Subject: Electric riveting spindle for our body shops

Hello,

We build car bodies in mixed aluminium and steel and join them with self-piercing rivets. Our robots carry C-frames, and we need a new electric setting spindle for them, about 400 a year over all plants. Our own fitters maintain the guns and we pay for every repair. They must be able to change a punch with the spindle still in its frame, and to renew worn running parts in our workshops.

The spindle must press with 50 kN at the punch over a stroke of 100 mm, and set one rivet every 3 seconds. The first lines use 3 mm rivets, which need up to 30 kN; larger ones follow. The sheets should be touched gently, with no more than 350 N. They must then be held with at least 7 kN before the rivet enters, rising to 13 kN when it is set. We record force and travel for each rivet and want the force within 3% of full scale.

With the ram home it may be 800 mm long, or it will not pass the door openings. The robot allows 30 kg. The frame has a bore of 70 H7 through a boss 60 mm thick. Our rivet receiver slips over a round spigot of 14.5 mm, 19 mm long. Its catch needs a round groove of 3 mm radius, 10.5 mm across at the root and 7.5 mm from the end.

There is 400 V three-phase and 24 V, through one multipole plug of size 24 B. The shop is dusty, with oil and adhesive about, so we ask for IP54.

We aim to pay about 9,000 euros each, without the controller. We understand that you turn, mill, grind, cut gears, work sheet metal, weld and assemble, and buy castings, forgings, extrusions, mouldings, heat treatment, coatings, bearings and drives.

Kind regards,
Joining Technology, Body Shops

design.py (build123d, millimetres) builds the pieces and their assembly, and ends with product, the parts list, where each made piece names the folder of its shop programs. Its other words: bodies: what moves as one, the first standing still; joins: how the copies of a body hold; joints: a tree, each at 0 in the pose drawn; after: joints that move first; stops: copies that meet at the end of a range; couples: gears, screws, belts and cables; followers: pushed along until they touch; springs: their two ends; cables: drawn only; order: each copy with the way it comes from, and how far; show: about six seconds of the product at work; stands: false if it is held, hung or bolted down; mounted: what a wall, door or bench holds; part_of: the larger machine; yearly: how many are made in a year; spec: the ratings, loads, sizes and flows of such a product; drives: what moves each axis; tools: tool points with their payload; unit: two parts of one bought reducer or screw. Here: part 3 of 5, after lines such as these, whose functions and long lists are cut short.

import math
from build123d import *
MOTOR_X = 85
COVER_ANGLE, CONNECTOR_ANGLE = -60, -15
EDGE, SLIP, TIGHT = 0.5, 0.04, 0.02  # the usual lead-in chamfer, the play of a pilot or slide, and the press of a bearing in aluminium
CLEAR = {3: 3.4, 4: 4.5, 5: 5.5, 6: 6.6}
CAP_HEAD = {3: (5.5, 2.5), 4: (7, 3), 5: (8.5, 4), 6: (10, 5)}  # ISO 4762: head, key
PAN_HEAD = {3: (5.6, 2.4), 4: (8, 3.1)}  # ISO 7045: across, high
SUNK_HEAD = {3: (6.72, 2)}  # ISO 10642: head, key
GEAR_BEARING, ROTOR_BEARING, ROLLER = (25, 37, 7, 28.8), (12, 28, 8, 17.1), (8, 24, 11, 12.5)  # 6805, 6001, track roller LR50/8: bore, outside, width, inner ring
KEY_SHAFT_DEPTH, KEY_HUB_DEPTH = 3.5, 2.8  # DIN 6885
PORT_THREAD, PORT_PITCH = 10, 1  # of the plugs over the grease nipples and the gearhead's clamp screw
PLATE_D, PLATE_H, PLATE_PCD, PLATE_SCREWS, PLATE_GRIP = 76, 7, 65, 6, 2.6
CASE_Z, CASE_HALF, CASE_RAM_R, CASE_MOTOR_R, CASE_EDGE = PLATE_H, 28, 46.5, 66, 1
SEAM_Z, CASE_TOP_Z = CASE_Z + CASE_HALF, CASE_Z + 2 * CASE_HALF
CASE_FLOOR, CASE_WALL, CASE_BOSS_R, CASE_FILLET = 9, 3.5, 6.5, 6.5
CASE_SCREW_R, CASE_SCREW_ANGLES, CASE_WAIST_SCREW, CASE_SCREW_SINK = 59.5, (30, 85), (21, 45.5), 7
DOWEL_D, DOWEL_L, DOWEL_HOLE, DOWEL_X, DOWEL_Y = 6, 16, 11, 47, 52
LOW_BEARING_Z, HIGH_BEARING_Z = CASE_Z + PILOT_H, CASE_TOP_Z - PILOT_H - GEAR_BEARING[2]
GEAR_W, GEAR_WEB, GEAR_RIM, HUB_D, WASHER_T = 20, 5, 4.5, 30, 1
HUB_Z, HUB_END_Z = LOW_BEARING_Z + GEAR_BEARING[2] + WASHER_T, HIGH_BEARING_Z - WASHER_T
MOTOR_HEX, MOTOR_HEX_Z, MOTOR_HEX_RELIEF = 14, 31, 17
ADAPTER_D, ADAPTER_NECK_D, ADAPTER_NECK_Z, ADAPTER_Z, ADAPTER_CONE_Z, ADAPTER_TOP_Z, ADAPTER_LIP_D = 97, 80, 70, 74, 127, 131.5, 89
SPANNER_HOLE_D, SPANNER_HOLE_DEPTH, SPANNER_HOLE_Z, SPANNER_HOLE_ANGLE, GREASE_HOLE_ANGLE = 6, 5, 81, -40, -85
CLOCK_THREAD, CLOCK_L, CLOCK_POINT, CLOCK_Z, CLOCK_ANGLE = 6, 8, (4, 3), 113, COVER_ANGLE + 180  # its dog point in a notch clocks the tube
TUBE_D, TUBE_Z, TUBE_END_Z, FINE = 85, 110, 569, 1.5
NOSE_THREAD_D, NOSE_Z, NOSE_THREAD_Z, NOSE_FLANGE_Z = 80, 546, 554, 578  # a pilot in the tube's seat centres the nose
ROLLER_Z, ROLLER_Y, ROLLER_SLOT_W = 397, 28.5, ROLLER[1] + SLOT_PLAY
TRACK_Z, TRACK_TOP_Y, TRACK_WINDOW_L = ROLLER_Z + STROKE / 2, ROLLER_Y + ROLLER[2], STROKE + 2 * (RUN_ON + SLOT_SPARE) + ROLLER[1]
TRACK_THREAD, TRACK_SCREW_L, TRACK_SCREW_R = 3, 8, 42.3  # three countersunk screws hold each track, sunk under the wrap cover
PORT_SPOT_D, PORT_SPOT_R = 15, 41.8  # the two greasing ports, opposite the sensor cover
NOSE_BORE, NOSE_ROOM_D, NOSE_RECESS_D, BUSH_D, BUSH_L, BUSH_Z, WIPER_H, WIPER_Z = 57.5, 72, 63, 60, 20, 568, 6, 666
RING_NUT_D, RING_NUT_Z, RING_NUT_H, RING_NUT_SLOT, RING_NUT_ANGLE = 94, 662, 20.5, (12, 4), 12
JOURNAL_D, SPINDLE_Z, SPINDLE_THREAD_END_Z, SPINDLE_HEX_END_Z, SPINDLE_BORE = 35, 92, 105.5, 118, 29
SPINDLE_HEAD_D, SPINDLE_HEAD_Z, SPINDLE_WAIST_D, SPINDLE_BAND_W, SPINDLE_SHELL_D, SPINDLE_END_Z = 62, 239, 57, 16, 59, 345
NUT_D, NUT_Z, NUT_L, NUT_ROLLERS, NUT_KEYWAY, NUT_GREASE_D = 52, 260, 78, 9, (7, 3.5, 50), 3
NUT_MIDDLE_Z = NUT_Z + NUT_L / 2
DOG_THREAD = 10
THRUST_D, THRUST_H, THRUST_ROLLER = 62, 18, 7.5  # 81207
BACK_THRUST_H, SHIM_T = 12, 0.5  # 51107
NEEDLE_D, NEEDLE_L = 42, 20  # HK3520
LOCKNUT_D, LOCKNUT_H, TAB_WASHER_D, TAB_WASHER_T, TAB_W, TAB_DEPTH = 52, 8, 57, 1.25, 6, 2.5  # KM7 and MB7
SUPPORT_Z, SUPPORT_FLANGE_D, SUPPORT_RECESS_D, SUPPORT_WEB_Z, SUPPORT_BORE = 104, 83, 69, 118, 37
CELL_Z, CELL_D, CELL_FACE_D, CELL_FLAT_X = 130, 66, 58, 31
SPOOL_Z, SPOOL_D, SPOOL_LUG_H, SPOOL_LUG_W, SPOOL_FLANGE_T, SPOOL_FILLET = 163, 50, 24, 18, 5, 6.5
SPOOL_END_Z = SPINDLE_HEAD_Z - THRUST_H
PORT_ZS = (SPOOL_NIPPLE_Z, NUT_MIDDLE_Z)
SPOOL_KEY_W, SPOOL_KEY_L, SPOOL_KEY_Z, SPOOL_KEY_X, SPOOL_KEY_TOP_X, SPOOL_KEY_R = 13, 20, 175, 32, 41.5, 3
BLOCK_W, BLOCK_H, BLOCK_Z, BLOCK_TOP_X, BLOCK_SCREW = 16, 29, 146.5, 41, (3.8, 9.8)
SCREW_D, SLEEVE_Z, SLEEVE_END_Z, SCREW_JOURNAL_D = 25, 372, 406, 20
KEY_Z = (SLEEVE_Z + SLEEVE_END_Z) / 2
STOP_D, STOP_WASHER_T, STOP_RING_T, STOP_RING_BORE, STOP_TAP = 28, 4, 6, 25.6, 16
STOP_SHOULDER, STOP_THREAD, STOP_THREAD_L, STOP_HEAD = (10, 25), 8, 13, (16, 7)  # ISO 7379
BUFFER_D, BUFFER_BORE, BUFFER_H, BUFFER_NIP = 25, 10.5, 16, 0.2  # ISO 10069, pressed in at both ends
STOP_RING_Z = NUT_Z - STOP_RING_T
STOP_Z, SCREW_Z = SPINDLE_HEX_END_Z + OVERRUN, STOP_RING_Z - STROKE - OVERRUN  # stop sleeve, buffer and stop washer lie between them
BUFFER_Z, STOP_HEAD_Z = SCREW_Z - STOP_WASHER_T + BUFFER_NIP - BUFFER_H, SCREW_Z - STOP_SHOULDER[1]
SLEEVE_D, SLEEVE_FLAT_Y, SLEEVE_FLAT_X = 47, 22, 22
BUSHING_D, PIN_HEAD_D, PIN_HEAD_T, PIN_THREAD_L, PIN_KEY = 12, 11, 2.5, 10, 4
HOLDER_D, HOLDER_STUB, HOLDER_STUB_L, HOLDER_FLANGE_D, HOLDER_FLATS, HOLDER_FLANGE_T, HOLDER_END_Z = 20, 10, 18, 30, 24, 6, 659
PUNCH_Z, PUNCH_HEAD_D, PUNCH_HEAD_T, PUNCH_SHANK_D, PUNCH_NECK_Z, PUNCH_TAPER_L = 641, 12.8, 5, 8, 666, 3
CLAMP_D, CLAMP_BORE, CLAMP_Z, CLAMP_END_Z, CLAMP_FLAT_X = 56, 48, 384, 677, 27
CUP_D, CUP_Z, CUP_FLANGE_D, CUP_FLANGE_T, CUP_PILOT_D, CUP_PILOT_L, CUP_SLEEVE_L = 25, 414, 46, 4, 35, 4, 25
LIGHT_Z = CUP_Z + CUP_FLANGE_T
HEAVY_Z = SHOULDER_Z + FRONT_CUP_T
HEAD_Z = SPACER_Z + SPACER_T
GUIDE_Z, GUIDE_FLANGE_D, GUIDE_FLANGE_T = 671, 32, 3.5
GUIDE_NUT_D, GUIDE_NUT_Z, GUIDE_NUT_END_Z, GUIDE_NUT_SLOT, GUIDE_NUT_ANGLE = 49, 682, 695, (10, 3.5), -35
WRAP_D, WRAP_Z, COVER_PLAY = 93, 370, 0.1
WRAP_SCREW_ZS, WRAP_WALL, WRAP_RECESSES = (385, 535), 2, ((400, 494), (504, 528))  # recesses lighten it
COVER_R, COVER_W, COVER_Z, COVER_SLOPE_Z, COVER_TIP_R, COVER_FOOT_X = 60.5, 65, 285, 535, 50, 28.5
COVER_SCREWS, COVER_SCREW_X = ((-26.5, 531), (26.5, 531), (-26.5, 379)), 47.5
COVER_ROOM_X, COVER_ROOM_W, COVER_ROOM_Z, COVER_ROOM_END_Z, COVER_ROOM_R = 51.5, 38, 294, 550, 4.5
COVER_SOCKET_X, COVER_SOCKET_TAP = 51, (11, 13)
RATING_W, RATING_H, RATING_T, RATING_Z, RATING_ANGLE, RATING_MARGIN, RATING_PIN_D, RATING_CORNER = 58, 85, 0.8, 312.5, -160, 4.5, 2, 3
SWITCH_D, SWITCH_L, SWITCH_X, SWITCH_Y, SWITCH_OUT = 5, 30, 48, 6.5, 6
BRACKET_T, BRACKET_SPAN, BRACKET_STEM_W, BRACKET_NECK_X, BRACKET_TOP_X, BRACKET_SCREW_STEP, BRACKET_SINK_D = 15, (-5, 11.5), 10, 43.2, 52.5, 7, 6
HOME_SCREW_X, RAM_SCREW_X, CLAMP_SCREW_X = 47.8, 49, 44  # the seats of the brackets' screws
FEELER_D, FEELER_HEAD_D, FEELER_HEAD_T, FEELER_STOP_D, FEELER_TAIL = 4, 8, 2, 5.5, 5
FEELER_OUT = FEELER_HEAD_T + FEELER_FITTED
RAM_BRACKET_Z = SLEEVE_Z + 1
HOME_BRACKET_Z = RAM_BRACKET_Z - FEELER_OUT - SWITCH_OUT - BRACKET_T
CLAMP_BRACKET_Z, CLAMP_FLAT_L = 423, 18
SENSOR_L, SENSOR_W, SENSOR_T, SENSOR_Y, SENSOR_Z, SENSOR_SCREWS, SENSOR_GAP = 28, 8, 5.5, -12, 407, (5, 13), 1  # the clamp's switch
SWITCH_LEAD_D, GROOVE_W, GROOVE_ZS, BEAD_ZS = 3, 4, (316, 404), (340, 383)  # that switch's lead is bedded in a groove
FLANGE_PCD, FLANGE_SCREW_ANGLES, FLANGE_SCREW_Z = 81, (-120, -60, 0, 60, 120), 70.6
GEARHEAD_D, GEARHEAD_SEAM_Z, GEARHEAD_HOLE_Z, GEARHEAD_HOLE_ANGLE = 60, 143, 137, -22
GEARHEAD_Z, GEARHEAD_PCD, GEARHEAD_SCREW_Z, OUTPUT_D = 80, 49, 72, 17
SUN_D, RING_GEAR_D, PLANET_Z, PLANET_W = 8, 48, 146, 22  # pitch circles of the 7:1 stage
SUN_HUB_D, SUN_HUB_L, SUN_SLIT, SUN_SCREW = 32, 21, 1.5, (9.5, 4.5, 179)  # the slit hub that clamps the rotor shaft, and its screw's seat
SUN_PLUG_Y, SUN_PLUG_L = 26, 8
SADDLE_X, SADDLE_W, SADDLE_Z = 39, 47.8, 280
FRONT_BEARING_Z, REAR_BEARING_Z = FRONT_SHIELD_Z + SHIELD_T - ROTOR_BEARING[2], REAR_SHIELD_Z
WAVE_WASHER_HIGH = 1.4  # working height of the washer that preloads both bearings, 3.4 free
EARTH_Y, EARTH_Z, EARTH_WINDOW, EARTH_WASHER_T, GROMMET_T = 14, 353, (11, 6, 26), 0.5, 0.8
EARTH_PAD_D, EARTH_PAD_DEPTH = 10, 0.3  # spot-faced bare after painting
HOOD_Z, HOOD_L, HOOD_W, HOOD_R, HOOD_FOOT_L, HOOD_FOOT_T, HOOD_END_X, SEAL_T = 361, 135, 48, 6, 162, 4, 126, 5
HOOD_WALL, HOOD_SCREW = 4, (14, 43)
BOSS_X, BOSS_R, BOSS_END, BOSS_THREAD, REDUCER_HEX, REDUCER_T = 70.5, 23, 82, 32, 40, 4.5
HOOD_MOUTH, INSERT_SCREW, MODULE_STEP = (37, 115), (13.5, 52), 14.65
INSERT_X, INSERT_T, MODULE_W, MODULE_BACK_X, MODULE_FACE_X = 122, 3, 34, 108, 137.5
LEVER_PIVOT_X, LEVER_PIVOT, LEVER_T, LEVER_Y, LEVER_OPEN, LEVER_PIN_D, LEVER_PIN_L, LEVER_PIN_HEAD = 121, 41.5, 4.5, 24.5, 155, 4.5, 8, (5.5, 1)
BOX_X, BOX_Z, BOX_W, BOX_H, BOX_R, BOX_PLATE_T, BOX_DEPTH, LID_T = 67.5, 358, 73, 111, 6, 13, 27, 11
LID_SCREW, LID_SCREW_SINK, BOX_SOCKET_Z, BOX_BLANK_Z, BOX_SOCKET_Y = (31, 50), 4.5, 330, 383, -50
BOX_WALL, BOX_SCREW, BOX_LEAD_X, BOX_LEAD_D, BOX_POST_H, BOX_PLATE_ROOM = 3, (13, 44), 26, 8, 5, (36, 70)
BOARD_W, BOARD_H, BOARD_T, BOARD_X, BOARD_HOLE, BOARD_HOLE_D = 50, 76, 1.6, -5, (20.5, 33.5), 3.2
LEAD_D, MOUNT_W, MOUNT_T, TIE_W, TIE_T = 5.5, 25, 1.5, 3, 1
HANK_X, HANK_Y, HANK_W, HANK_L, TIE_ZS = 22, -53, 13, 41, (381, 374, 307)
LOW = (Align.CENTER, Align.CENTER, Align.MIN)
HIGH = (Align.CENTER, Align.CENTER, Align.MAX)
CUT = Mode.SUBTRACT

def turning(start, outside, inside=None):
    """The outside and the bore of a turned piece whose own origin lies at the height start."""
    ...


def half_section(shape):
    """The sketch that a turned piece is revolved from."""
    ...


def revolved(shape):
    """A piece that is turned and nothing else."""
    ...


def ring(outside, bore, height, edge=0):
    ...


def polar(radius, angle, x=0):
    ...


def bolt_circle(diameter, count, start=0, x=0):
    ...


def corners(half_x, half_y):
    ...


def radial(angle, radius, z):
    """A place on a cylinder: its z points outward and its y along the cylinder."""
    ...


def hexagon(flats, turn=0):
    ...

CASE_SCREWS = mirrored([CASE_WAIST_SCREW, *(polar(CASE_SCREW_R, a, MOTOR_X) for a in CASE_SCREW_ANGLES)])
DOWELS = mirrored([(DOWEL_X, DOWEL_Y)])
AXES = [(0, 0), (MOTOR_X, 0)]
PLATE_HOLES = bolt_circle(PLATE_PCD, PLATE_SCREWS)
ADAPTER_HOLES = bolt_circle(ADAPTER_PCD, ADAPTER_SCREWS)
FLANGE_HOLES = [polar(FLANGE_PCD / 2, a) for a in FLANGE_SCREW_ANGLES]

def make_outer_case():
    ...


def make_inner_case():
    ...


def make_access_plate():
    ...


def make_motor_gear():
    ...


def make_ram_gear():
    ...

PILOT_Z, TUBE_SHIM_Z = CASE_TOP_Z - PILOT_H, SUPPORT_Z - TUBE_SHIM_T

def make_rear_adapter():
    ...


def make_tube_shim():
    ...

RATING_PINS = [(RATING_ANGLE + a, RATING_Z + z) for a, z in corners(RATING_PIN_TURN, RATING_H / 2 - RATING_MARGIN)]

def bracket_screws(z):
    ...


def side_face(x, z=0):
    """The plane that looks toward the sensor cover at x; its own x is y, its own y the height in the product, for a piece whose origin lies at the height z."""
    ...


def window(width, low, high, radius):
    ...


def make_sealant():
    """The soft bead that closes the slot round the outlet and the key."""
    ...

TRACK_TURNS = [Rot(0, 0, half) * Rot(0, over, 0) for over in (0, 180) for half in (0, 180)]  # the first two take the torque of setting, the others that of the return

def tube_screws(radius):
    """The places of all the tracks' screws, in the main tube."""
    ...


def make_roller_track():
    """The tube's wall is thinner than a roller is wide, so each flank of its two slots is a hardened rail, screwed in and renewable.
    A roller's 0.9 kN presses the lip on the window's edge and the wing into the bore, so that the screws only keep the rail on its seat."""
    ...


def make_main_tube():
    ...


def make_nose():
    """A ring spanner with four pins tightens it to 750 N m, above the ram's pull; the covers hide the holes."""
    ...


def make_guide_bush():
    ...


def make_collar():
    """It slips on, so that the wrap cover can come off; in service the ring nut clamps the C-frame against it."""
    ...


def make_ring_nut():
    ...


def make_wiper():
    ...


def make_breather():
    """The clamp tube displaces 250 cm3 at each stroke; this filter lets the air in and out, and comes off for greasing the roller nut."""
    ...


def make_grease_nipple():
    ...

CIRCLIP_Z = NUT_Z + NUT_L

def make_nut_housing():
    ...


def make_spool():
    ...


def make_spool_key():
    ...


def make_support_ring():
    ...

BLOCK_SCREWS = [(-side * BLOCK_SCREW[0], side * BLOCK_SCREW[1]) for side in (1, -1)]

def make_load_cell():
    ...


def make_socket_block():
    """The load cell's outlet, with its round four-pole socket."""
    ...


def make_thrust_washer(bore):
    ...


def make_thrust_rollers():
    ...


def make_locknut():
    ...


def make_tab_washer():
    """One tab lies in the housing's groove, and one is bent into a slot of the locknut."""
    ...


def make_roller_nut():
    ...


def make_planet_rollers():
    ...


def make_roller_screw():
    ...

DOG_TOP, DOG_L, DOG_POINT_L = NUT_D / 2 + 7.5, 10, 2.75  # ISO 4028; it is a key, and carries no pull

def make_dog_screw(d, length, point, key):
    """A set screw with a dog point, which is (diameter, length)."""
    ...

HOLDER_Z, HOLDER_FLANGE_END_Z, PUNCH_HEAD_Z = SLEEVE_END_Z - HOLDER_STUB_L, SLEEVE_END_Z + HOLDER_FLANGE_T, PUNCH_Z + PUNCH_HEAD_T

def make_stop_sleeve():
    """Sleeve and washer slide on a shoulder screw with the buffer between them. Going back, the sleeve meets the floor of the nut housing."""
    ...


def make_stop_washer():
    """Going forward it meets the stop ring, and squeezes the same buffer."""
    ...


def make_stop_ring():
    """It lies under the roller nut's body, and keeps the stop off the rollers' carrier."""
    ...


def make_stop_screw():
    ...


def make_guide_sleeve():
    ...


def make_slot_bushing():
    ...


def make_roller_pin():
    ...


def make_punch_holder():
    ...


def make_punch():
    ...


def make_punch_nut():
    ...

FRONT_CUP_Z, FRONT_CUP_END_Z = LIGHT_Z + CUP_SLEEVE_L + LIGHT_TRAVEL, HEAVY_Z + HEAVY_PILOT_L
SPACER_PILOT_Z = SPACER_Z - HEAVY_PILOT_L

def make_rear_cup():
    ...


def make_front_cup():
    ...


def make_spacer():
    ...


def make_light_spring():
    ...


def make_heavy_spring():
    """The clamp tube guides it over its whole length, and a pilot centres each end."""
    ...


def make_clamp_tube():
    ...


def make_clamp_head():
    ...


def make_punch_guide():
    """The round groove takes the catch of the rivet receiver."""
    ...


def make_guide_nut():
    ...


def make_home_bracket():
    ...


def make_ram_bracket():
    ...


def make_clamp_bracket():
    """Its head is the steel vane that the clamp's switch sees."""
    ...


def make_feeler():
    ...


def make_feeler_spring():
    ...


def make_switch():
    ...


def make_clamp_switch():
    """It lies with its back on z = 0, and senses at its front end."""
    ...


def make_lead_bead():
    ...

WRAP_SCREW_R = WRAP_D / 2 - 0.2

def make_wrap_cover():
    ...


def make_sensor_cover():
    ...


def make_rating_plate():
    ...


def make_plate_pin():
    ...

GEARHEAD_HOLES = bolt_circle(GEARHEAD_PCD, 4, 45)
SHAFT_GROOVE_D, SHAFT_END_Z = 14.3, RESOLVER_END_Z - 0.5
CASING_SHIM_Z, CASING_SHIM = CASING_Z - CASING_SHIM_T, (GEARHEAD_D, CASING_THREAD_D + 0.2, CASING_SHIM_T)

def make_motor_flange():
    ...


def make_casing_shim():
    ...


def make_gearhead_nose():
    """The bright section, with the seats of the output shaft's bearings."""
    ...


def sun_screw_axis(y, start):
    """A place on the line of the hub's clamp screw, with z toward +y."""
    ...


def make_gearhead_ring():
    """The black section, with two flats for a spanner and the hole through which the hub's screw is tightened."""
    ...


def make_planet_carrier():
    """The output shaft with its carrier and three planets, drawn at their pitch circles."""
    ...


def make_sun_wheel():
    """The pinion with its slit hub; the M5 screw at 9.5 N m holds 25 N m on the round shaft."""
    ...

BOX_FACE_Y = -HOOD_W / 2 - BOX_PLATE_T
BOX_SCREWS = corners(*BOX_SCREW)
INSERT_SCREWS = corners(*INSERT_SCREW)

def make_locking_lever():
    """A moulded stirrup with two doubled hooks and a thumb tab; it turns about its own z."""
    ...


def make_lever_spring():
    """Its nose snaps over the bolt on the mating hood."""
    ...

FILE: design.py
def make_insert_frame():
    with BuildPart() as frame:
        with BuildSketch():
            RectangleRounded(HOOD_MOUTH[0] - 1, HOOD_MOUTH[1] - 1, 2)
            Rectangle(MODULE_W, 6 * MODULE_STEP, mode=CUT)
            with Locations(*INSERT_SCREWS):
                Circle(CLEAR[3] / 2, mode=CUT)
        extrude(amount=INSERT_T)
        with Locations((5, INSERT_SCREW[1] - 1, 0), (-5, 1 - INSERT_SCREW[1], 0)):  # the earth terminals, which also guide the mate
            add(revolved(turning(0, [(10, MODULE_FACE_X - INSERT_X)], [(0, 5), (5, MODULE_FACE_X - INSERT_X)])))
    return frame.part


def contact_module(columns, rows, pin):
    high, cavity = MODULE_FACE_X - MODULE_BACK_X, 9
    with BuildPart() as module:
        Box(MODULE_W, MODULE_STEP, high - cavity, align=LOW)
        with BuildSketch():
            RectangleRounded(MODULE_W, MODULE_STEP - 2, 1.5)
        extrude(amount=high)
        with BuildSketch(Plane.XY.offset(high)):
            RectangleRounded(MODULE_W - 4, MODULE_STEP - 6, 3)
            with GridLocations((MODULE_W - 6) / columns, (MODULE_STEP - 8) / rows, columns, rows):
                Circle(pin / 2, mode=CUT)
        extrude(amount=-cavity, mode=CUT)
    return module.part


def make_power_module():
    return contact_module(3, 1, 4)


def make_signal_module():
    return contact_module(5, 2, 1.6)


REDUCER = turning(-10, [(BOSS_THREAD, -3, 1, 0), (BOSS_THREAD - 2.3, 0), (REDUCER_HEX + 6, REDUCER_T, 0.3, 0.8)], [(24, REDUCER_T - 8), (16, REDUCER_T, 0.3, 0.3)])

def make_reducer():
    with BuildPart() as reducer:
        revolve(half_section(REDUCER), Axis.Z)
        extrude(hexagon(REDUCER_HEX), 10 + REDUCER_T, mode=Mode.INTERSECT)
    return reducer.part


def panel_socket(thread, flange, barrel, out):
    """A round socket whose flange lies on z = 0, with its thread in the panel below."""
    with BuildPart() as socket:
        revolve(half_section(turning(0, [(thread, 8), (flange[0], 8 + flange[1]), (barrel, 8 + out)], [(0, out), (barrel - 3, 8 + out)])).moved(Pos(0, 0, -8)), Axis.Z)
    return socket.part


def make_feed_socket():
    return panel_socket(16, (19, 1.5), 15, 13)


def make_socket_insert():
    with BuildPart() as insert:
        Cylinder(12 / 2, 8.5, align=LOW)
        with Locations(*[(x, y, 8.5) for x, y in bolt_circle(6, 4)]):
            Cylinder(0.8, 6, align=HIGH, mode=CUT)
    return insert.part


def make_round_socket():
    return panel_socket(16, (20, 4), 16, 13)


def make_cover_socket():
    return panel_socket(12, (15, 2), 12, 12)


PLUG_L, PLUG_CAP_L, BOOT_L, SMALL_PLUG_L, SMALL_BOOT_L, LOOSE_PLUG_L = 29, 9, 32, 21, 30, 40
SPIGOT_D, SPIGOT_L, BOOT_STRETCH = 10, 5, 0.4  # the rubber boot is stretched over a spigot on the plug's cap


def knurled(shape, d, *bands):
    """A turned plug with straight knurls on its bands of that diameter, each (from, to)."""
    with BuildPart() as plug:
        revolve(half_section(shape), Axis.Z)
        for low, high in bands:
            with BuildSketch(Plane.XY.offset(low)):
                with PolarLocations(d / 2, round(1.5 * d)):
                    Rectangle(0.6, 0.6, rotation=45)
            extrude(amount=high - low, mode=CUT)
    return plug.part


def make_round_plug():
    return knurled(turning(0, [(20, 6), (18.5, 8), (20.5, 14), (18.5, 17), (20.5, 24), (19, PLUG_L)], [(16, 9), (0, PLUG_L)]), 20.5, (8, 14), (17, 24))


def make_plug_cap():
    return revolved(turning(0, [(18.5, PLUG_CAP_L, 0, 2), (SPIGOT_D, PLUG_CAP_L + SPIGOT_L)], [(LEAD_D + 0.3, PLUG_CAP_L), ((LEAD_D + 0.3, SPIGOT_D - 2), PLUG_CAP_L + SPIGOT_L)]))


def make_plug_boot():
    return revolved(turning(0, [((14, 10.5), BOOT_L)], [(SPIGOT_D - BOOT_STRETCH, SPIGOT_L + 0.5, EDGE, 0), (LEAD_D + 1.5, BOOT_L, 0, 0)]))


def make_small_plug():
    return knurled(turning(0, [(14.5, 9), (13, 11), (14.5, SMALL_PLUG_L)], [(12, 10), (0, SMALL_PLUG_L)]), 14.5, (0, 9))


def make_small_boot():
    ribs = [row for k in range(6) for row in ((8, 13 + 3 * k), (11.5 - k / 2, 15 + 3 * k, 0.3, 0.3))]
    return revolved(turning(0, [(13, 12, 0, 1), *ribs], [(LEAD_D + 0.3, SMALL_BOOT_L, 0, 0)]))


def make_loose_plug():
    return revolved(turning(0, [(10, 2), (13.5, 27, 1, 0), (16.5, 35), (13, LOOSE_PLUG_L)], [(LEAD_D + 0.3, 8, 0, 0), (0, LOOSE_PLUG_L - 8), (9, LOOSE_PLUG_L)]))


# ---- Amplifier box; these pieces lie in their own xy plane with the lid toward +z
BOARD_HOLES = corners(*BOARD_HOLE)
LID_SCREWS = corners(*LID_SCREW)
BOX_PORTS = [Plane((BOX_W / 2, z - BOX_Z, BOX_FACE_Y - BOX_SOCKET_Y), z_dir=(1, 0, 0)) for z in (BOX_SOCKET_Z, BOX_BLANK_Z)]


def box_outline():
    with BuildSketch() as sketch:
        RectangleRounded(BOX_W, BOX_H, BOX_R)
    return sketch.sketch


def box_room():
    with BuildSketch() as sketch:
        RectangleRounded(BOX_W - 2 * BOX_WALL, BOX_H - 2 * BOX_WALL, 2)
        with Locations(*[(x + math.copysign(2, x), y + math.copysign(2, y)) for x, y in LID_SCREWS]):
            RectangleRounded(15, 15, 5, mode=CUT)
    return sketch.sketch


def box_plate_room():
    return window(BOX_PLATE_ROOM[0], -BOX_PLATE_ROOM[1] / 2, BOX_PLATE_ROOM[1] / 2, 7)


def make_box_plate():
    with BuildPart() as plate:
        extrude(box_outline(), BOX_PLATE_T)
        chamfer(plate.edges().filter_by(Plane.XY), EDGE)
        extrude(box_plate_room(), BOX_PLATE_T, mode=CUT)
        with Locations(*BOX_SCREWS):
            Hole(CLEAR[4] / 2)
        with Locations((BOX_LEAD_X, 0)):
            Hole(BOX_LEAD_D / 2)
    return plate.part


def make_box():
    with BuildPart() as box:
        extrude(box_outline(), BOX_DEPTH)
        fillet(box.faces().sort_by(Axis.Z)[0].edges(), 1.5)
        extrude(Pos(0, 0, BOX_WALL) * box_room(), BOX_DEPTH, mode=CUT)
        with Locations(*[(BOARD_X + x, y, BOX_WALL + BOX_POST_H) for x, y in BOARD_HOLES]):
            Cylinder(7 / 2, BOX_POST_H, align=HIGH)
            Cylinder(3 / 2, BOX_POST_H + 1, align=HIGH, mode=CUT)
        with Locations(*[(x, y, BOX_DEPTH) for x, y in LID_SCREWS]):
            Cylinder(4 / 2, 13, align=HIGH, mode=CUT)
        with Locations(*BOX_SCREWS):
            Hole(CLEAR[4] / 2)
        with Locations((BOX_LEAD_X, 0)):
            Hole(BOX_LEAD_D / 2)
        with Locations(*BOX_PORTS):
            Cylinder(16 / 2, BOX_WALL + 1, align=HIGH, mode=CUT)
    return box.part


def make_box_bush():
    """It lines the lead's way through the box, its plate and the connector's wall."""
    length = BOX_WALL + BOX_PLATE_T + HOOD_WALL
    return revolved(turning(0, [(BOX_LEAD_D, length), (BOX_LEAD_D + 2, length + 1, 0, 0.3)], [(BOX_LEAD_D - 2, length + 1, 0.3, EDGE)]))


def make_box_gasket():
    with BuildPart() as gasket:
        with BuildSketch():
            RectangleRounded(BOX_W - 1, BOX_H - 1, BOX_R - 0.5)
            add(box_room(), mode=CUT)
            with Locations(*LID_SCREWS):
                Circle(CLEAR[4] / 2, mode=CUT)
        extrude(amount=0.5)
    return gasket.part


def make_box_lid():
    high = LID_T - 0.5
    with BuildPart() as lid:
        extrude(box_outline(), high)
        fillet(lid.faces().sort_by(Axis.Z)[-1].edges(), 1)
        extrude(box_room(), high - BOX_WALL, mode=CUT)
        with Locations(*[(x, y, high) for x, y in LID_SCREWS]):
            CounterBoreHole(CLEAR[4] / 2, 8.4 / 2, LID_SCREW_SINK)
    return lid.part


def make_blanking_plug(d, head):
    with BuildPart() as plug:
        Cylinder(head / 2, 2, align=LOW)
        fillet(plug.edges().sort_by(Axis.Z)[-1], 1.5)
        Cylinder(d / 2, 5, align=HIGH)
        with Locations((0, 0, 2)):
            Box(1.2, head, 1.2, align=HIGH, rotation=(0, 0, 60), mode=CUT)
    return plug.part


def make_amplifier_board():
    with BuildPart() as board:
        with BuildSketch():
            Rectangle(BOARD_W, BOARD_H)
            with Locations(*BOARD_HOLES):
                Circle(BOARD_HOLE_D / 2, mode=CUT)
        extrude(amount=BOARD_T)
    return board.part


# ---- Ties and markers on the leads
def make_tie_mount():
    with BuildPart() as mount:
        with BuildSketch():
            RectangleRounded(MOUNT_W, MOUNT_W, 1)
        extrude(amount=MOUNT_T)
        Box(5, 14, MOUNT_T + TIE_T + 1, align=LOW)
        with Locations((0, 0, MOUNT_T)):
            Box(5, 11, TIE_T, align=LOW, mode=CUT)
    return mount.part


def make_cable_tie(length, width, corner):
    """Drawn shut round a bundle of that size, with its head toward -y."""
    with BuildPart() as tie:
        with BuildSketch():
            RectangleRounded(length + 2 * TIE_T, width + 2 * TIE_T, corner + TIE_T)
            RectangleRounded(length, width, corner, mode=CUT)
        extrude(amount=TIE_W / 2, both=True)
        with Locations((length / 2 - 4.5, -width / 2 - 2.6, 0)):
            Box(5, 5, TIE_W + 1.5)
    return tie.part


def make_marker_sleeve():
    return ring(LEAD_D + 1.5, LEAD_D + 0.3, 22)


def make_marker_tag():
    with BuildPart() as tag:
        Box(11, 8, 17)
        fillet(tag.edges().filter_by(Axis.Z), 1.5)
        Hole(LEAD_D / 2 + 0.4)
    return tag.part


# ---- Units as sold: needle bearing HK3520, thrust bearing 51107, key DIN 6885, circlips DIN 472 and 471, wave washer, ring terminal
NEEDLE_BEARING_BORE = 35  # shaft diameter, inside the needles
NEEDLE_BEARING_OD = 42  # outside diameter, once pressed in
NEEDLE_BEARING_L = 20  # width
NEEDLE_BEARING_NEEDLE = 2.5  # needle diameter
NEEDLE_BEARING_N = 36  # needles
NEEDLE_BEARING_WALL = 1.0  # cup wall


def make_needle_bearing_cup():
    with BuildPart() as cup:
        Cylinder(NEEDLE_BEARING_OD / 2, NEEDLE_BEARING_L)
        fillet(cup.edges().filter_by(GeomType.CIRCLE), 0.8 * NEEDLE_BEARING_WALL)  # drawn and rolled over
        Cylinder(NEEDLE_BEARING_OD / 2 - NEEDLE_BEARING_WALL, NEEDLE_BEARING_L - 2 * NEEDLE_BEARING_WALL, mode=Mode.SUBTRACT)
        Cylinder(NEEDLE_BEARING_BORE / 2 + 0.2 * NEEDLE_BEARING_NEEDLE, NEEDLE_BEARING_L, mode=Mode.SUBTRACT)  # the lips keep the cage in
    return Pos(0, 0, NEEDLE_BEARING_L / 2) * cup.part


def make_needle_bearing_needles():
    middle, room = (NEEDLE_BEARING_BORE + NEEDLE_BEARING_NEEDLE) / 2, NEEDLE_BEARING_L - 2 * NEEDLE_BEARING_WALL
    with BuildPart() as needles:
        Cylinder(middle + 0.25 * NEEDLE_BEARING_NEEDLE, room - 0.2)  # the cage
        Cylinder(middle - 0.2 * NEEDLE_BEARING_NEEDLE, room, mode=Mode.SUBTRACT)
        with PolarLocations(middle, NEEDLE_BEARING_N):
            Cylinder(NEEDLE_BEARING_NEEDLE / 2 - 0.01, room - 0.4 * NEEDLE_BEARING_NEEDLE - 0.6)
    return Pos(0, 0, NEEDLE_BEARING_L / 2) * needles.part


THRUST_BALL_BEARING_BORE = 35  # bore of the shaft washer
THRUST_BALL_BEARING_OD = 52  # outside diameter of the housing washer
THRUST_BALL_BEARING_H = 12  # height
THRUST_BALL_BEARING_HB = 37  # bore of the housing washer, clear of the shaft
THRUST_BALL_BEARING_R = 0.6  # smallest corner radius of the washers
THRUST_BALL_BEARING_BALL = 6.35  # ball diameter
THRUST_BALL_BEARING_N = 19  # balls


def thrust_ball_bearing_helper(bore, outside):
    with BuildPart() as washer:
        Cylinder(outside / 2, (THRUST_BALL_BEARING_H - 0.55 * THRUST_BALL_BEARING_BALL) / 2, align=(Align.CENTER, Align.CENTER, Align.MIN))
        Cylinder(bore / 2, THRUST_BALL_BEARING_H, mode=Mode.SUBTRACT)
        fillet(washer.edges().filter_by(GeomType.CIRCLE).group_by(Axis.Z)[0], THRUST_BALL_BEARING_R)
        with Locations((0, 0, THRUST_BALL_BEARING_H / 2 + 0.02 * THRUST_BALL_BEARING_BALL - 0.02)):
            Torus((THRUST_BALL_BEARING_BORE + THRUST_BALL_BEARING_OD) / 4, 0.52 * THRUST_BALL_BEARING_BALL, mode=Mode.SUBTRACT)  # the groove that the balls run in
    return washer.part


def make_thrust_ball_bearing_housing_washer():
    return thrust_ball_bearing_helper(THRUST_BALL_BEARING_HB, THRUST_BALL_BEARING_OD)


def make_thrust_ball_bearing_balls():
    with BuildPart() as balls:
        Cylinder((THRUST_BALL_BEARING_BORE + THRUST_BALL_BEARING_OD) / 4 + 0.58 * THRUST_BALL_BEARING_BALL, 0.35 * THRUST_BALL_BEARING_BALL)  # the cage
        Cylinder((THRUST_BALL_BEARING_BORE + THRUST_BALL_BEARING_OD) / 4 - 0.58 * THRUST_BALL_BEARING_BALL, THRUST_BALL_BEARING_H, mode=Mode.SUBTRACT)
        with PolarLocations((THRUST_BALL_BEARING_BORE + THRUST_BALL_BEARING_OD) / 4, THRUST_BALL_BEARING_N):
            Sphere(THRUST_BALL_BEARING_BALL / 2)
    return Pos(0, 0, THRUST_BALL_BEARING_H / 2) * balls.part


def make_thrust_ball_bearing_shaft_washer():
    return Location((0, 0, THRUST_BALL_BEARING_H), (180, 0, 0)) * thrust_ball_bearing_helper(THRUST_BALL_BEARING_BORE, THRUST_BALL_BEARING_OD - 0.2)


PARALLEL_KEY_B = 6  # width
PARALLEL_KEY_H = 6  # height
PARALLEL_KEY_L = 28  # length over the round ends
PARALLEL_KEY_CHAMFER = 0.3  # chamfer of the long edges


def make_parallel_key_key():
    with BuildPart() as key:
        with BuildSketch():
            SlotOverall(PARALLEL_KEY_L, PARALLEL_KEY_B)
        extrude(amount=PARALLEL_KEY_H)
        chamfer(key.faces().sort_by(Axis.Z)[0].edges() + key.faces().sort_by(Axis.Z)[-1].edges(), PARALLEL_KEY_CHAMFER)
    return key.part


INTERNAL_CIRCLIP_T = 2  # ring thickness
INTERNAL_CIRCLIP_LUG = 6.7  # height of the lugs, across the ring
INTERNAL_CIRCLIP_B = 4.7  # ring's width opposite the gap
INTERNAL_CIRCLIP_HOLE = 2.5  # plier holes
INTERNAL_CIRCLIP_GROOVE = 55  # groove diameter
INTERNAL_CIRCLIP_GAP = 7.6  # gap between the lugs, fitted


def make_internal_circlip_ring():
    outer = INTERNAL_CIRCLIP_GROOVE / 2  # it presses on the groove's floor
    reach, across = outer - INTERNAL_CIRCLIP_LUG + INTERNAL_CIRCLIP_HOLE, INTERNAL_CIRCLIP_GAP / 2 + INTERNAL_CIRCLIP_HOLE  # a plier hole from the middle of the ring, and of the gap
    turn = math.asin(across / reach)
    with BuildPart() as ring:
        with BuildSketch() as flat:
            Circle(outer + INTERNAL_CIRCLIP_B)
            with Locations((0, -0.2 * INTERNAL_CIRCLIP_B)):
                Circle(outer - 0.8 * INTERNAL_CIRCLIP_B, mode=Mode.SUBTRACT)  # off centre: the ring thins towards its lugs
            with Locations(Location((0, 0, 0), (0, 0, math.degrees(turn)))):
                with Locations((-INTERNAL_CIRCLIP_GAP / 4, -outer)):
                    Rectangle(2 * INTERNAL_CIRCLIP_HOLE + INTERNAL_CIRCLIP_GAP / 2, 2 * INTERNAL_CIRCLIP_LUG)
            mirror(about=Plane.YZ)
            Circle(outer, mode=Mode.INTERSECT)
            Rectangle(INTERNAL_CIRCLIP_GAP, 2 * outer, align=(Align.CENTER, Align.MAX), mode=Mode.SUBTRACT)
            fillet(flat.vertices(), 0.2 * INTERNAL_CIRCLIP_B)
            with Locations(*[(side * across, -reach * math.cos(turn)) for side in (-1, 1)]):
                Circle(INTERNAL_CIRCLIP_HOLE / 2, mode=Mode.SUBTRACT)  # for the pliers
        extrude(amount=INTERNAL_CIRCLIP_T)
    return ring.part


EXTERNAL_CIRCLIP_T = 1  # ring thickness
EXTERNAL_CIRCLIP_LUG = 3.6  # height of the lugs, across the ring
EXTERNAL_CIRCLIP_B = 2.2  # ring's width opposite the gap
EXTERNAL_CIRCLIP_HOLE = 1.7  # plier holes
EXTERNAL_CIRCLIP_WIDE = 3.4  # width of a lug, along the ring
EXTERNAL_CIRCLIP_GAP = 3.3  # gap between the lugs, fitted


def make_external_circlip_ring():
    inner = SHAFT_GROOVE_D / 2  # it sits on the groove's floor
    across = EXTERNAL_CIRCLIP_GAP / 2 + EXTERNAL_CIRCLIP_WIDE / 2  # from the middle to a plier hole
    with BuildPart() as ring:
        with BuildSketch() as flat:
            with Locations((0, 0.2 * EXTERNAL_CIRCLIP_B)):
                Circle(inner + 0.8 * EXTERNAL_CIRCLIP_B)  # off centre: the ring thins towards its lugs
            with Locations((-across, -0.6 * inner), (across, -0.6 * inner)):
                Rectangle(EXTERNAL_CIRCLIP_WIDE, inner + EXTERNAL_CIRCLIP_LUG, align=(Align.CENTER, Align.MAX))
            Circle(inner + EXTERNAL_CIRCLIP_LUG, mode=Mode.INTERSECT)
            Circle(inner, mode=Mode.SUBTRACT)
            Rectangle(EXTERNAL_CIRCLIP_GAP, inner + 2 * EXTERNAL_CIRCLIP_LUG, align=(Align.CENTER, Align.MAX), mode=Mode.SUBTRACT)
            fillet(flat.vertices(), 0.15 * EXTERNAL_CIRCLIP_B)
            down = math.sqrt((inner + EXTERNAL_CIRCLIP_LUG - EXTERNAL_CIRCLIP_HOLE) ** 2 - across**2)
            with Locations((-across, -down), (across, -down)):
                Circle(EXTERNAL_CIRCLIP_HOLE / 2, mode=Mode.SUBTRACT)  # for the pliers
        extrude(amount=EXTERNAL_CIRCLIP_T)
    return ring.part


WAVE_WASHER_OD = 27.6  # outer diameter
WAVE_WASHER_ID = 23  # inner diameter
WAVE_WASHER_T = 0.3  # sheet thickness


def wave_washer_helper(radius):
    turns = [math.radians(10 * i) for i in range(36)]
    wave = (WAVE_WASHER_HIGH - WAVE_WASHER_T) / 2
    return Edge.make_spline([(radius * math.cos(a), radius * math.sin(a), wave + wave * math.cos(3 * a)) for a in turns], periodic=True)


def make_wave_washer_washer():
    with BuildPart() as washer:
        sheet = Face.make_surface_from_curves(wave_washer_helper(WAVE_WASHER_ID / 2), wave_washer_helper(WAVE_WASHER_OD / 2))  # the waved underside
        extrude(sheet, amount=WAVE_WASHER_T, dir=(0, 0, 1))
    return washer.part


RING_TERMINAL_BARE_HOLE = 4.3  # hole in the palm
RING_TERMINAL_BARE_B = 8  # palm width
RING_TERMINAL_BARE_T = 1.6  # palm thickness
RING_TERMINAL_BARE_L = 18  # length overall
RING_TERMINAL_BARE_TUBE = 4.2  # tube diameter
RING_TERMINAL_BARE_INNER = 2.6  # tube bore
RING_TERMINAL_BARE_BARREL = 7  # tube length for the crimp


def make_ring_terminal_bare_lug():
    end = RING_TERMINAL_BARE_L - RING_TERMINAL_BARE_B / 2
    with BuildPart() as lug:
        with BuildSketch():
            Circle(RING_TERMINAL_BARE_B / 2)
            with Locations((RING_TERMINAL_BARE_B / 4, 0)):
                Rectangle(RING_TERMINAL_BARE_B / 2 + 0.2, RING_TERMINAL_BARE_B)
            Circle(RING_TERMINAL_BARE_HOLE / 2, mode=Mode.SUBTRACT)
        extrude(amount=RING_TERMINAL_BARE_T)
        with BuildSketch(Plane.YZ.offset(RING_TERMINAL_BARE_B / 2)):  # the flat palm opens into the tube
            with Locations((0, RING_TERMINAL_BARE_T / 2)):
                RectangleRounded(RING_TERMINAL_BARE_B, RING_TERMINAL_BARE_T, 0.2 * RING_TERMINAL_BARE_T)
        with BuildSketch(Plane.YZ.offset(end - RING_TERMINAL_BARE_BARREL)):
            with Locations((0, RING_TERMINAL_BARE_TUBE / 2)):
                RectangleRounded(RING_TERMINAL_BARE_TUBE, RING_TERMINAL_BARE_TUBE, RING_TERMINAL_BARE_TUBE / 2 - 0.02)  # as good as round
        loft()
        with BuildSketch(Plane.YZ.offset(end - RING_TERMINAL_BARE_BARREL)):
            with Locations((0, RING_TERMINAL_BARE_TUBE / 2)):
                Circle(RING_TERMINAL_BARE_TUBE / 2)
        extrude(amount=RING_TERMINAL_BARE_BARREL)
        with BuildSketch(Plane.YZ.offset(end)):
            with Locations((0, RING_TERMINAL_BARE_TUBE / 2)):
                Circle(RING_TERMINAL_BARE_INNER / 2)
        extrude(amount=-RING_TERMINAL_BARE_BARREL, mode=Mode.SUBTRACT)
        with Locations((end - RING_TERMINAL_BARE_BARREL + 1.3, 0, RING_TERMINAL_BARE_TUBE)):
            Cylinder(0.8, RING_TERMINAL_BARE_TUBE, mode=Mode.SUBTRACT)  # to see that the wire is home
    return lug.part


# ---- Screws, nuts and bearings
def shank(d, length):
    return Pos(0, 0, -length) * revolved(turning(0, [(d, length, 0.1 * d, 0)]))


def make_cap_screw(d, length):
    head, key = CAP_HEAD[d]
    with BuildPart() as screw:
        add(revolved(turning(0, [(head, d, 0, 0.09 * d)])))
        add(shank(d, length))
        extrude(Pos(0, 0, d) * hexagon(key), -0.55 * d, mode=CUT)
    return screw.part


def make_pan_screw(d, length):
    head, high = PAN_HEAD[d]
    with BuildPart() as screw:
        Cylinder(head / 2, high, align=LOW)
        fillet(screw.edges().sort_by(Axis.Z)[-1], high / 2)
        add(shank(d, length))
        with Locations(Pos(0, 0, high) * Rot(0, 0, 45), Pos(0, 0, high) * Rot(0, 0, -45)):
            Box(d, d / 5, high / 2, align=HIGH, mode=CUT)
    return screw.part


def make_sunk_screw(d, length):
    head, key = SUNK_HEAD[d]
    with BuildPart() as screw:
        add(shank(d, length))
        Cone(d / 2, head / 2, (head - d) / 2, align=HIGH)
        extrude(hexagon(key), -0.4 * d, mode=CUT)
    return screw.part


def make_set_screw(d, length):
    with BuildPart() as screw:
        add(shank(d, length))
        extrude(hexagon(d / 2), -0.4 * length, mode=CUT)
    return screw.part


def make_thin_nut(d, flats):
    with BuildPart() as nut:
        add(ring(flats * 1.15, d, d / 2))
        chamfer(nut.edges().filter_by(GeomType.CIRCLE).group_by(SortBy.RADIUS)[-1], 0.1 * d)
        extrude(hexagon(flats), d / 2, mode=Mode.INTERSECT)
    return nut.part


def make_inner_ring(bearing):
    bore, outside, width, middle = bearing
    return ring(middle, bore, width)


def make_outer_ring(bearing):
    bore, outside, width, middle = bearing
    return revolved(turning(0, [(outside, width, 0.3, 0.3)], [(middle + 0.1, width, 0, 0)]))


# ---- Places
def ram(z=0, x=0, y=0):
    return Rot(0, 0, COVER_ANGLE) * Pos(x, y, z)


def motor(z=0, x=0, y=0):
    return Pos(MOTOR_X, 0, 0) * Rot(0, 0, CONNECTOR_ANGLE) * Pos(x, y, z)


def box(depth=0, x=0, y=0):
    """On the amplifier box, counted from its underside toward its lid."""
    return motor(BOX_Z, BOX_X, BOX_FACE_Y) * Rot(90, 0, 0) * Pos(x, y, depth)


def on_ram(x, y, z):
    return tuple(ram(z, x, y).position)


def on_motor(x, y, z):
    return tuple(motor(z, x, y).position)


def along(start, end):
    """At start, with z toward end."""
    return Plane(start, z_dir=Vector(end) - Vector(start)).location


def toward(start, end, length):
    return tuple(Vector(start) + (Vector(end) - Vector(start)).normalized() * length)


FLIP = Rot(180, 0, 0)
MESH = Pos(MOTOR_X, 0, 0)  # with its odd count, a gap of the motor's wheel faces a tooth of the ram's
SIDES = [ram() * radial(a, 0, ROLLER_Z) for a in (90, -90)]
HOOD_ENDS = [motor(HOOD_Z, BOSS_X) * turn * Pos(0, 0, BOSS_END) for turn in (Location(), FLIP)]
HOOD_FACE = motor(HOOD_Z) * side_face(0).location
EARTH_SEAT = motor() * radial(0, SADDLE_X - EARTH_PAD_DEPTH, EARTH_Z) * Pos(EARTH_Y, 0)
EARTH_STACK = (0, EARTH_WASHER_T, EARTH_WASHER_T + RING_TERMINAL_BARE_T, 2 * EARTH_WASHER_T + RING_TERMINAL_BARE_T)  # washer, terminal, washer and screw
MODULE_ZS = [MODULE_STEP * (2.5 - k) for k in range(6)]
PLUG_SEATS = [box() * BOX_PORTS[0].location, HOOD_ENDS[1] * Pos(0, 0, REDUCER_T)]  # the amplifier's input, and the switches'
SOCKET_FLANGE_T, COVER_FLANGE_T = 4, 2
FEELER_SEAT, SWITCH_SEAT = ram(RAM_BRACKET_Z - FEELER_OUT, SWITCH_X, SWITCH_Y), ram(HOME_BRACKET_Z + BRACKET_T, SWITCH_X, SWITCH_Y)
SENSOR_SEAT = ram(0, 0, SENSOR_Y) * radial(180, -COVER_ROOM_X, SENSOR_Z)
PORTS = [ram() * radial(180, PORT_SPOT_R, z) for z in PORT_ZS]
LEVERS = [motor(HOOD_Z + LEVER_PIVOT, LEVER_PIVOT_X) * Rot(90, 0, 0), motor(HOOD_Z - LEVER_PIVOT, LEVER_PIVOT_X) * Rot(-90, 0, 0) * Rot(0, 0, LEVER_OPEN)]
COVER_SEAT = ram(COVER_Z, COVER_SOCKET_X) * FLIP
BACK_THRUST_Z = SUPPORT_WEB_Z - BACK_THRUST_H
TAB_WASHER_Z = BACK_THRUST_Z - 2 * SHIM_T - TAB_WASHER_T
NEEDLE_ZS = (SPOOL_Z + 2, SPOOL_END_Z - 2 - NEEDLE_L)

LOOSE_BOOT = (on_motor(159, -44, 335), on_motor(176, -28, 357))
LOW_BOOT = PLUG_SEATS[1] * Pos(0, 0, SOCKET_FLANGE_T + PLUG_L + PLUG_CAP_L)
CELL_MARKER = (on_motor(178.5, -24, 361), on_motor(180, -13, 380))
FLYING_TIE = (on_motor(56, -38, 439), on_motor(40, -38, 427))
END_MARKER = (on_motor(47, -58, 99), on_motor(42.5, -64, 78))
LOOSE_PLUG = (on_motor(38.5, -68, 67), on_motor(22, -77, 31))
SWITCH_TAGS = [((118.5, -43.5, 111), (110, -50, 99)), ((-1, -49.5, 166), (9, -48.5, 183))]
FLYING = Plane(FLYING_TIE[0], (*polar(1, CONNECTOR_ANGLE + 90), 0), Vector(FLYING_TIE[1]) - Vector(FLYING_TIE[0])).location

if __name__ == "__main__":
    access_plate, guide_bush, slot_bushing, roller_pin, roller_track, reducer = make_access_plate(), make_guide_bush(), make_slot_bushing(), make_roller_pin(), make_roller_track(), make_reducer()
    gear_inner, gear_outer, rotor_inner, rotor_outer, roller_inner, roller_outer = (make(bearing) for bearing in (GEAR_BEARING, ROTOR_BEARING, ROLLER) for make in (make_inner_ring, make_outer_ring))
    gear_washer, shim, cup_washer, dowel = ring(GEAR_BEARING[3], GEAR_BEARING[0], WASHER_T), ring(45, JOURNAL_D, SHIM_T), ring(28, HOLDER_D, 1), revolved(turning(0, [(DOWEL_D, DOWEL_L, 0.6, 0.6)]))
    needle_cup, needles, nipple, plate_pin, lever = make_needle_bearing_cup(), make_needle_bearing_needles(), make_grease_nipple(), make_plate_pin(), make_locking_lever()
    power_module, signal_module, round_socket, round_plug, plug_cap, plug_boot = make_power_module(), make_signal_module(), make_round_socket(), make_round_plug(), make_plug_cap(), make_plug_boot()
    tie_mount, hank_tie, marker_sleeve, marker_tag = make_tie_mount(), make_cable_tie(HANK_L, HANK_W, 3.5), make_marker_sleeve(), make_marker_tag()
    cap = {size: make_cap_screw(*size) for size in ((3, 10), (3, 12), (3, 20), (3, 35), (3, 40), (4, 10), (4, 12), (4, 20), (5, 16), (6, 16), (6, 35))}
    pan = {size: make_pan_screw(*size) for size in ((3, 6), (3, 10), (4, 16))}
    sunk = {length: make_sunk_screw(3, length) for length in (8, 10)}
    lever_spring, track_screw = make_lever_spring(), make_sunk_screw(TRACK_THREAD, TRACK_SCREW_L)
    feeler_nut, earth_washer = make_thin_nut(4, 7), ring(RING_TERMINAL_BARE_B, RING_TERMINAL_BARE_HOLE, EARTH_WASHER_T)
    lever_pin = revolved(turning(0, [(LEVER_PIN_D, LEVER_PIN_L), (LEVER_PIN_HEAD[0], LEVER_PIN_L + LEVER_PIN_HEAD[1], 0, 0.8)]))
    gear_seats = [Pos(x, y, z) for x, y in AXES for z in (LOW_BEARING_Z, HIGH_BEARING_Z)]
    rotor_seats = [motor(FRONT_BEARING_Z), motor(REAR_BEARING_Z)]
    assembly = Compound(children=[
        Pos(0, 0, SEAM_Z) * make_outer_case(),  # Outer case-1
        Pos(0, 0, SEAM_Z) * FLIP * make_inner_case(),  # Inner case-1
        *[Pos(x, y, SEAM_Z - DOWEL_L / 2) * dowel for x, y in DOWELS],  # Dowel
        *[Pos(x, y, CASE_Z + CASE_SCREW_SINK) * FLIP * cap[6, 35] for x, y in CASE_SCREWS],  # Case screw
        *[Pos(x, y, 0) * access_plate for x, y in AXES],  # Access plate
        *[Pos(a + x, y, PLATE_H - PLATE_GRIP) * FLIP * cap[4, 10] for a, _ in AXES for x, y in PLATE_HOLES],  # Plate screw
        *[seat * gear_outer for seat in gear_seats],  # Gear bearing outer ring
        *[seat * gear_inner for seat in gear_seats],  # Gear bearing inner ring
        *[Pos(x, y, z) * gear_washer for x, y in AXES for z in (HUB_Z - WASHER_T, HUB_END_Z)],  # Gear washer
        Pos(0, 0, LOW_BEARING_Z) * make_ram_gear(),  # Ram gear-1
        MESH * Pos(0, 0, LOW_BEARING_Z) * make_motor_gear(),  # Motor gear-1
        Pos(0, 0, PILOT_Z) * make_rear_adapter(),  # Rear adapter-1
        *[Pos(x, y, CASE_TOP_Z - CASE_FLOOR) * FLIP * cap[6, 16] for x, y in ADAPTER_HOLES],  # Adapter screw
        radial(GREASE_HOLE_ANGLE, ADAPTER_D / 2 - 1.5, SPANNER_HOLE_Z) * make_set_screw(4, 6),  # Grease plug-1
        ram(TUBE_SHIM_Z) * make_tube_shim(),  # Tube shim-1
        radial(CLOCK_ANGLE, ADAPTER_D / 2 - 0.7, CLOCK_Z) * make_dog_screw(CLOCK_THREAD, CLOCK_L, CLOCK_POINT, 3),  # Clocking screw-1
        ram(TUBE_Z) * make_main_tube(),  # Main tube-1
        *[ram(TRACK_Z) * turn * roller_track for turn in TRACK_TURNS],  # Roller track
        *[ram(TUBE_Z) * place * track_screw for place in tube_screws(TRACK_SCREW_R)],  # Track screw
        PORTS[0] * make_blanking_plug(PORT_THREAD, 13),  # Port plug-1
        PORTS[1] * make_breather(),  # Breather-1
        *[ram() * radial(180, d / 2, z) * nipple for d, z in zip((SPOOL_D, SPINDLE_HEAD_D), PORT_ZS)],  # Grease nipple
        ram(NOSE_Z) * make_nose(),  # Nose-1
        *[ram(z) * guide_bush for z in (BUSH_Z, WIPER_Z - BUSH_L)],  # Guide bush

        ram(WIPER_Z) * make_wiper(),  # Wiper-1
        ram(NOSE_FLANGE_Z) * make_collar(),  # Collar-1
        Pos(0, 0, RING_NUT_Z) * Rot(0, 0, RING_NUT_ANGLE) * make_ring_nut(),  # Ring nut-1
        ram(SPINDLE_Z) * make_nut_housing(),  # Nut housing-1
        ram(NUT_Z) * make_roller_nut(),  # Roller nut-1
        ram(NUT_Z) * make_planet_rollers(),  # Planet rollers-1
        ram(SCREW_Z) * make_roller_screw(),  # Roller screw-1
        ram(CIRCLIP_Z) * make_internal_circlip_ring(),  # Circlip-1
        ram() * radial(0, DOG_TOP, NUT_MIDDLE_Z) * make_dog_screw(DOG_THREAD, DOG_L, (NUT_KEYWAY[0] - SLIP, DOG_POINT_L), 5),  # Dog screw-1
        ram(SPINDLE_HEAD_Z) * FLIP * make_thrust_washer(JOURNAL_D),  # Thrust shaft washer-1
        ram(SPINDLE_HEAD_Z - THRUST_H / 2) * make_thrust_rollers(),  # Thrust rollers-1
        ram(SPOOL_END_Z) * make_thrust_washer(JOURNAL_D + 2),  # Thrust housing washer-1
        ram(SPOOL_Z) * make_spool(),  # Spool-1
        ram() * radial(0, SPOOL_KEY_X, SPOOL_KEY_Z) * make_spool_key(),  # Spool key-1
        *[ram(z) * needle_cup for z in NEEDLE_ZS],  # Needle cup
        *[ram(z) * needles for z in NEEDLE_ZS],  # Needles
        ram(CELL_Z) * make_load_cell(),  # Load cell-1
        ram() * radial(0, CELL_FLAT_X, BLOCK_Z) * make_socket_block(),  # Socket block-1
        *[ram() * radial(0, BLOCK_TOP_X - 3, BLOCK_Z) * Pos(x, y) * cap[3, 12] for x, y in BLOCK_SCREWS],  # Block screw
        ram(TUBE_Z) * make_sealant(),  # Block sealant-1
        ram(SUPPORT_Z) * make_support_ring(),  # Support ring-1
        ram(SUPPORT_WEB_Z) * FLIP * make_thrust_ball_bearing_housing_washer(),  # Back thrust housing washer-1
        ram(SUPPORT_WEB_Z) * FLIP * make_thrust_ball_bearing_balls(),  # Back thrust balls-1
        ram(SUPPORT_WEB_Z) * FLIP * make_thrust_ball_bearing_shaft_washer(),  # Back thrust shaft washer-1
        *[ram(BACK_THRUST_Z - k * SHIM_T) * shim for k in (1, 2)],  # Shim
        ram(TAB_WASHER_Z) * make_tab_washer(),  # Tab washer-1
        ram(TAB_WASHER_Z - LOCKNUT_H) * make_locknut(),  # Locknut-1
        ram(STOP_Z) * make_stop_sleeve(),  # Stop sleeve-1
        ram(BUFFER_Z) * ring(BUFFER_D, BUFFER_BORE, BUFFER_H, EDGE),  # Buffer-1
        ram(SCREW_Z - STOP_WASHER_T) * make_stop_washer(),  # Stop washer-1
        ram(SCREW_Z + STOP_THREAD_L) * FLIP * make_stop_screw(),  # Stop screw-1
        ram(STOP_RING_Z) * make_stop_ring(),  # Stop ring-1
        ram() * radial(180, SCREW_JOURNAL_D / 2 - KEY_SHAFT_DEPTH, KEY_Z) * Rot(0, 0, 90) * make_parallel_key_key(),  # Key-1
        ram(SLEEVE_Z) * make_guide_sleeve(),  # Guide sleeve-1
        *[side * Pos(0, 0, SLEEVE_FLAT_Y) * slot_bushing for side in SIDES],  # Slot bushing
        *[side * Pos(0, 0, ROLLER_Y) * roller_inner for side in SIDES],  # Roller inner ring
        *[side * Pos(0, 0, ROLLER_Y) * roller_outer for side in SIDES],  # Roller outer ring
        *[side * Pos(0, 0, SLEEVE_FLAT_Y - PIN_THREAD_L) * roller_pin for side in SIDES],  # Roller pin
        ram(HOLDER_Z) * make_punch_holder(),  # Punch holder-1
        ram(PUNCH_Z) * make_punch(),  # Punch-1
        ram(PUNCH_HEAD_Z) * make_punch_nut(),  # Punch nut-1
        *[ram(CUP_Z - k) * cup_washer for k in (2, 1)],  # Cup washer
        ram(CUP_Z) * make_rear_cup(),  # Rear cup-1
        ram(LIGHT_Z) * make_light_spring(),  # Light spring-1
        ram(FRONT_CUP_Z) * make_front_cup(),  # Front cup-1
        ram(HEAVY_Z) * make_heavy_spring(),  # Heavy spring-1
        ram(SPACER_PILOT_Z) * make_spacer(),  # Spacer-1
        ram(CLAMP_Z) * make_clamp_tube(),  # Clamp tube-1
        ram(HEAD_Z) * make_clamp_head(),  # Clamp head-1
        ram(GUIDE_Z) * make_punch_guide(),  # Punch guide-1
        Pos(0, 0, GUIDE_NUT_Z) * Rot(0, 0, GUIDE_NUT_ANGLE) * make_guide_nut(),  # Guide nut-1
        ram(HOME_BRACKET_Z) * make_home_bracket(),  # Home bracket-1
        ram(RAM_BRACKET_Z) * make_ram_bracket(),  # Ram bracket-1
        ram(CLAMP_BRACKET_Z) * make_clamp_bracket(),  # Clamp bracket-1
        *[ram() * radial(180, -HOME_SCREW_X, z) * cap[3, 10] for z in bracket_screws(HOME_BRACKET_Z)],  # Home bracket screw
        *[ram() * radial(0, RAM_SCREW_X, z) * cap[3, 35] for z in bracket_screws(RAM_BRACKET_Z)],  # Ram bracket screw
        *[ram() * radial(0, CLAMP_SCREW_X, z) * cap[3, 20] for z in bracket_screws(CLAMP_BRACKET_Z)],  # Clamp bracket screw
        SWITCH_SEAT * Pos(0, 0, SWITCH_OUT - SWITCH_L) * make_switch(),  # Proximity switch-1
        SWITCH_SEAT * Rot(0, 0, 30) * make_thin_nut(5, 8),  # Switch nut-1
        FEELER_SEAT * make_feeler(),  # Switch actuator-1
        FEELER_SEAT * Pos(0, 0, FEELER_HEAD_T) * make_feeler_spring(),  # Actuator spring-1
        *[FEELER_SEAT * Pos(0, 0, FEELER_OUT + BRACKET_T + z) * Rot(0, 0, 30) * feeler_nut for z in (0, 2)],  # Actuator nut
        SENSOR_SEAT * make_clamp_switch(),  # Clamp switch-1
        *[SENSOR_SEAT * Pos(0, y, SENSOR_T) * sunk[10] for y in SENSOR_SCREWS],  # Clamp switch screw
        ram(BEAD_ZS[0], COVER_ROOM_X + GROOVE_W / 2, SENSOR_Y) * make_lead_bead(),  # Lead sealant-1
        ram(WRAP_Z) * make_wrap_cover(),  # Wrap cover-1
        *[ram() * radial(180, WRAP_SCREW_R, z) * sunk[8] for z in WRAP_SCREW_ZS],  # Wrap screw
        ram(COVER_Z) * make_sensor_cover(),  # Sensor cover-1
        *[ram() * radial(0, COVER_SCREW_X, z) * Pos(y, 0) * cap[4, 20] for y, z in COVER_SCREWS],  # Cover screw
        COVER_SEAT * make_cover_socket(),  # Cover socket-1
        COVER_SEAT * Pos(0, 0, COVER_FLANGE_T) * make_small_plug(),  # Cover plug-1
        COVER_SEAT * Pos(0, 0, COVER_FLANGE_T + SMALL_PLUG_L) * make_small_boot(),  # Cover plug boot-1
        Pos(0, 0, RATING_Z) * Rot(0, 0, RATING_ANGLE) * make_rating_plate(),  # Rating plate-1
        *[radial(a, TUBE_D / 2 + RATING_T, z) * plate_pin for a, z in RATING_PINS],  # Plate pin
        Pos(MOTOR_X, 0, PILOT_Z) * make_motor_flange(),  # Motor flange-1
        *[Pos(MOTOR_X + x, y, FLANGE_SCREW_Z) * cap[5, 16] for x, y in FLANGE_HOLES],  # Flange screw
        *[Pos(MOTOR_X + x, y, GEARHEAD_SCREW_Z) * FLIP * cap[5, 16] for x, y in GEARHEAD_HOLES],  # Gearhead screw
        Pos(MOTOR_X, 0, GEARHEAD_Z) * make_gearhead_nose(),  # Gearhead nose-1
        Pos(MOTOR_X, 0, GEARHEAD_SEAM_Z) * make_gearhead_ring(),  # Gearhead ring-1
        MESH * Pos(0, 0, MOTOR_HEX_Z + 2) * make_planet_carrier(),  # Planet carrier-1
        Pos(MOTOR_X, 0, PLANET_Z) * make_sun_wheel(),  # Sun wheel-1
        Pos(MOTOR_X, 0, 0) * sun_screw_axis(SUN_SCREW[1], 0) * cap[5, 16],  # Hub screw-1
        Pos(MOTOR_X, 0, 0) * sun_screw_axis(SUN_PLUG_Y, 0) * make_set_screw(PORT_THREAD, SUN_PLUG_L),  # Gearhead plug-1
        motor(CASING_SHIM_Z) * make_casing_shim(),  # Casing shim-1
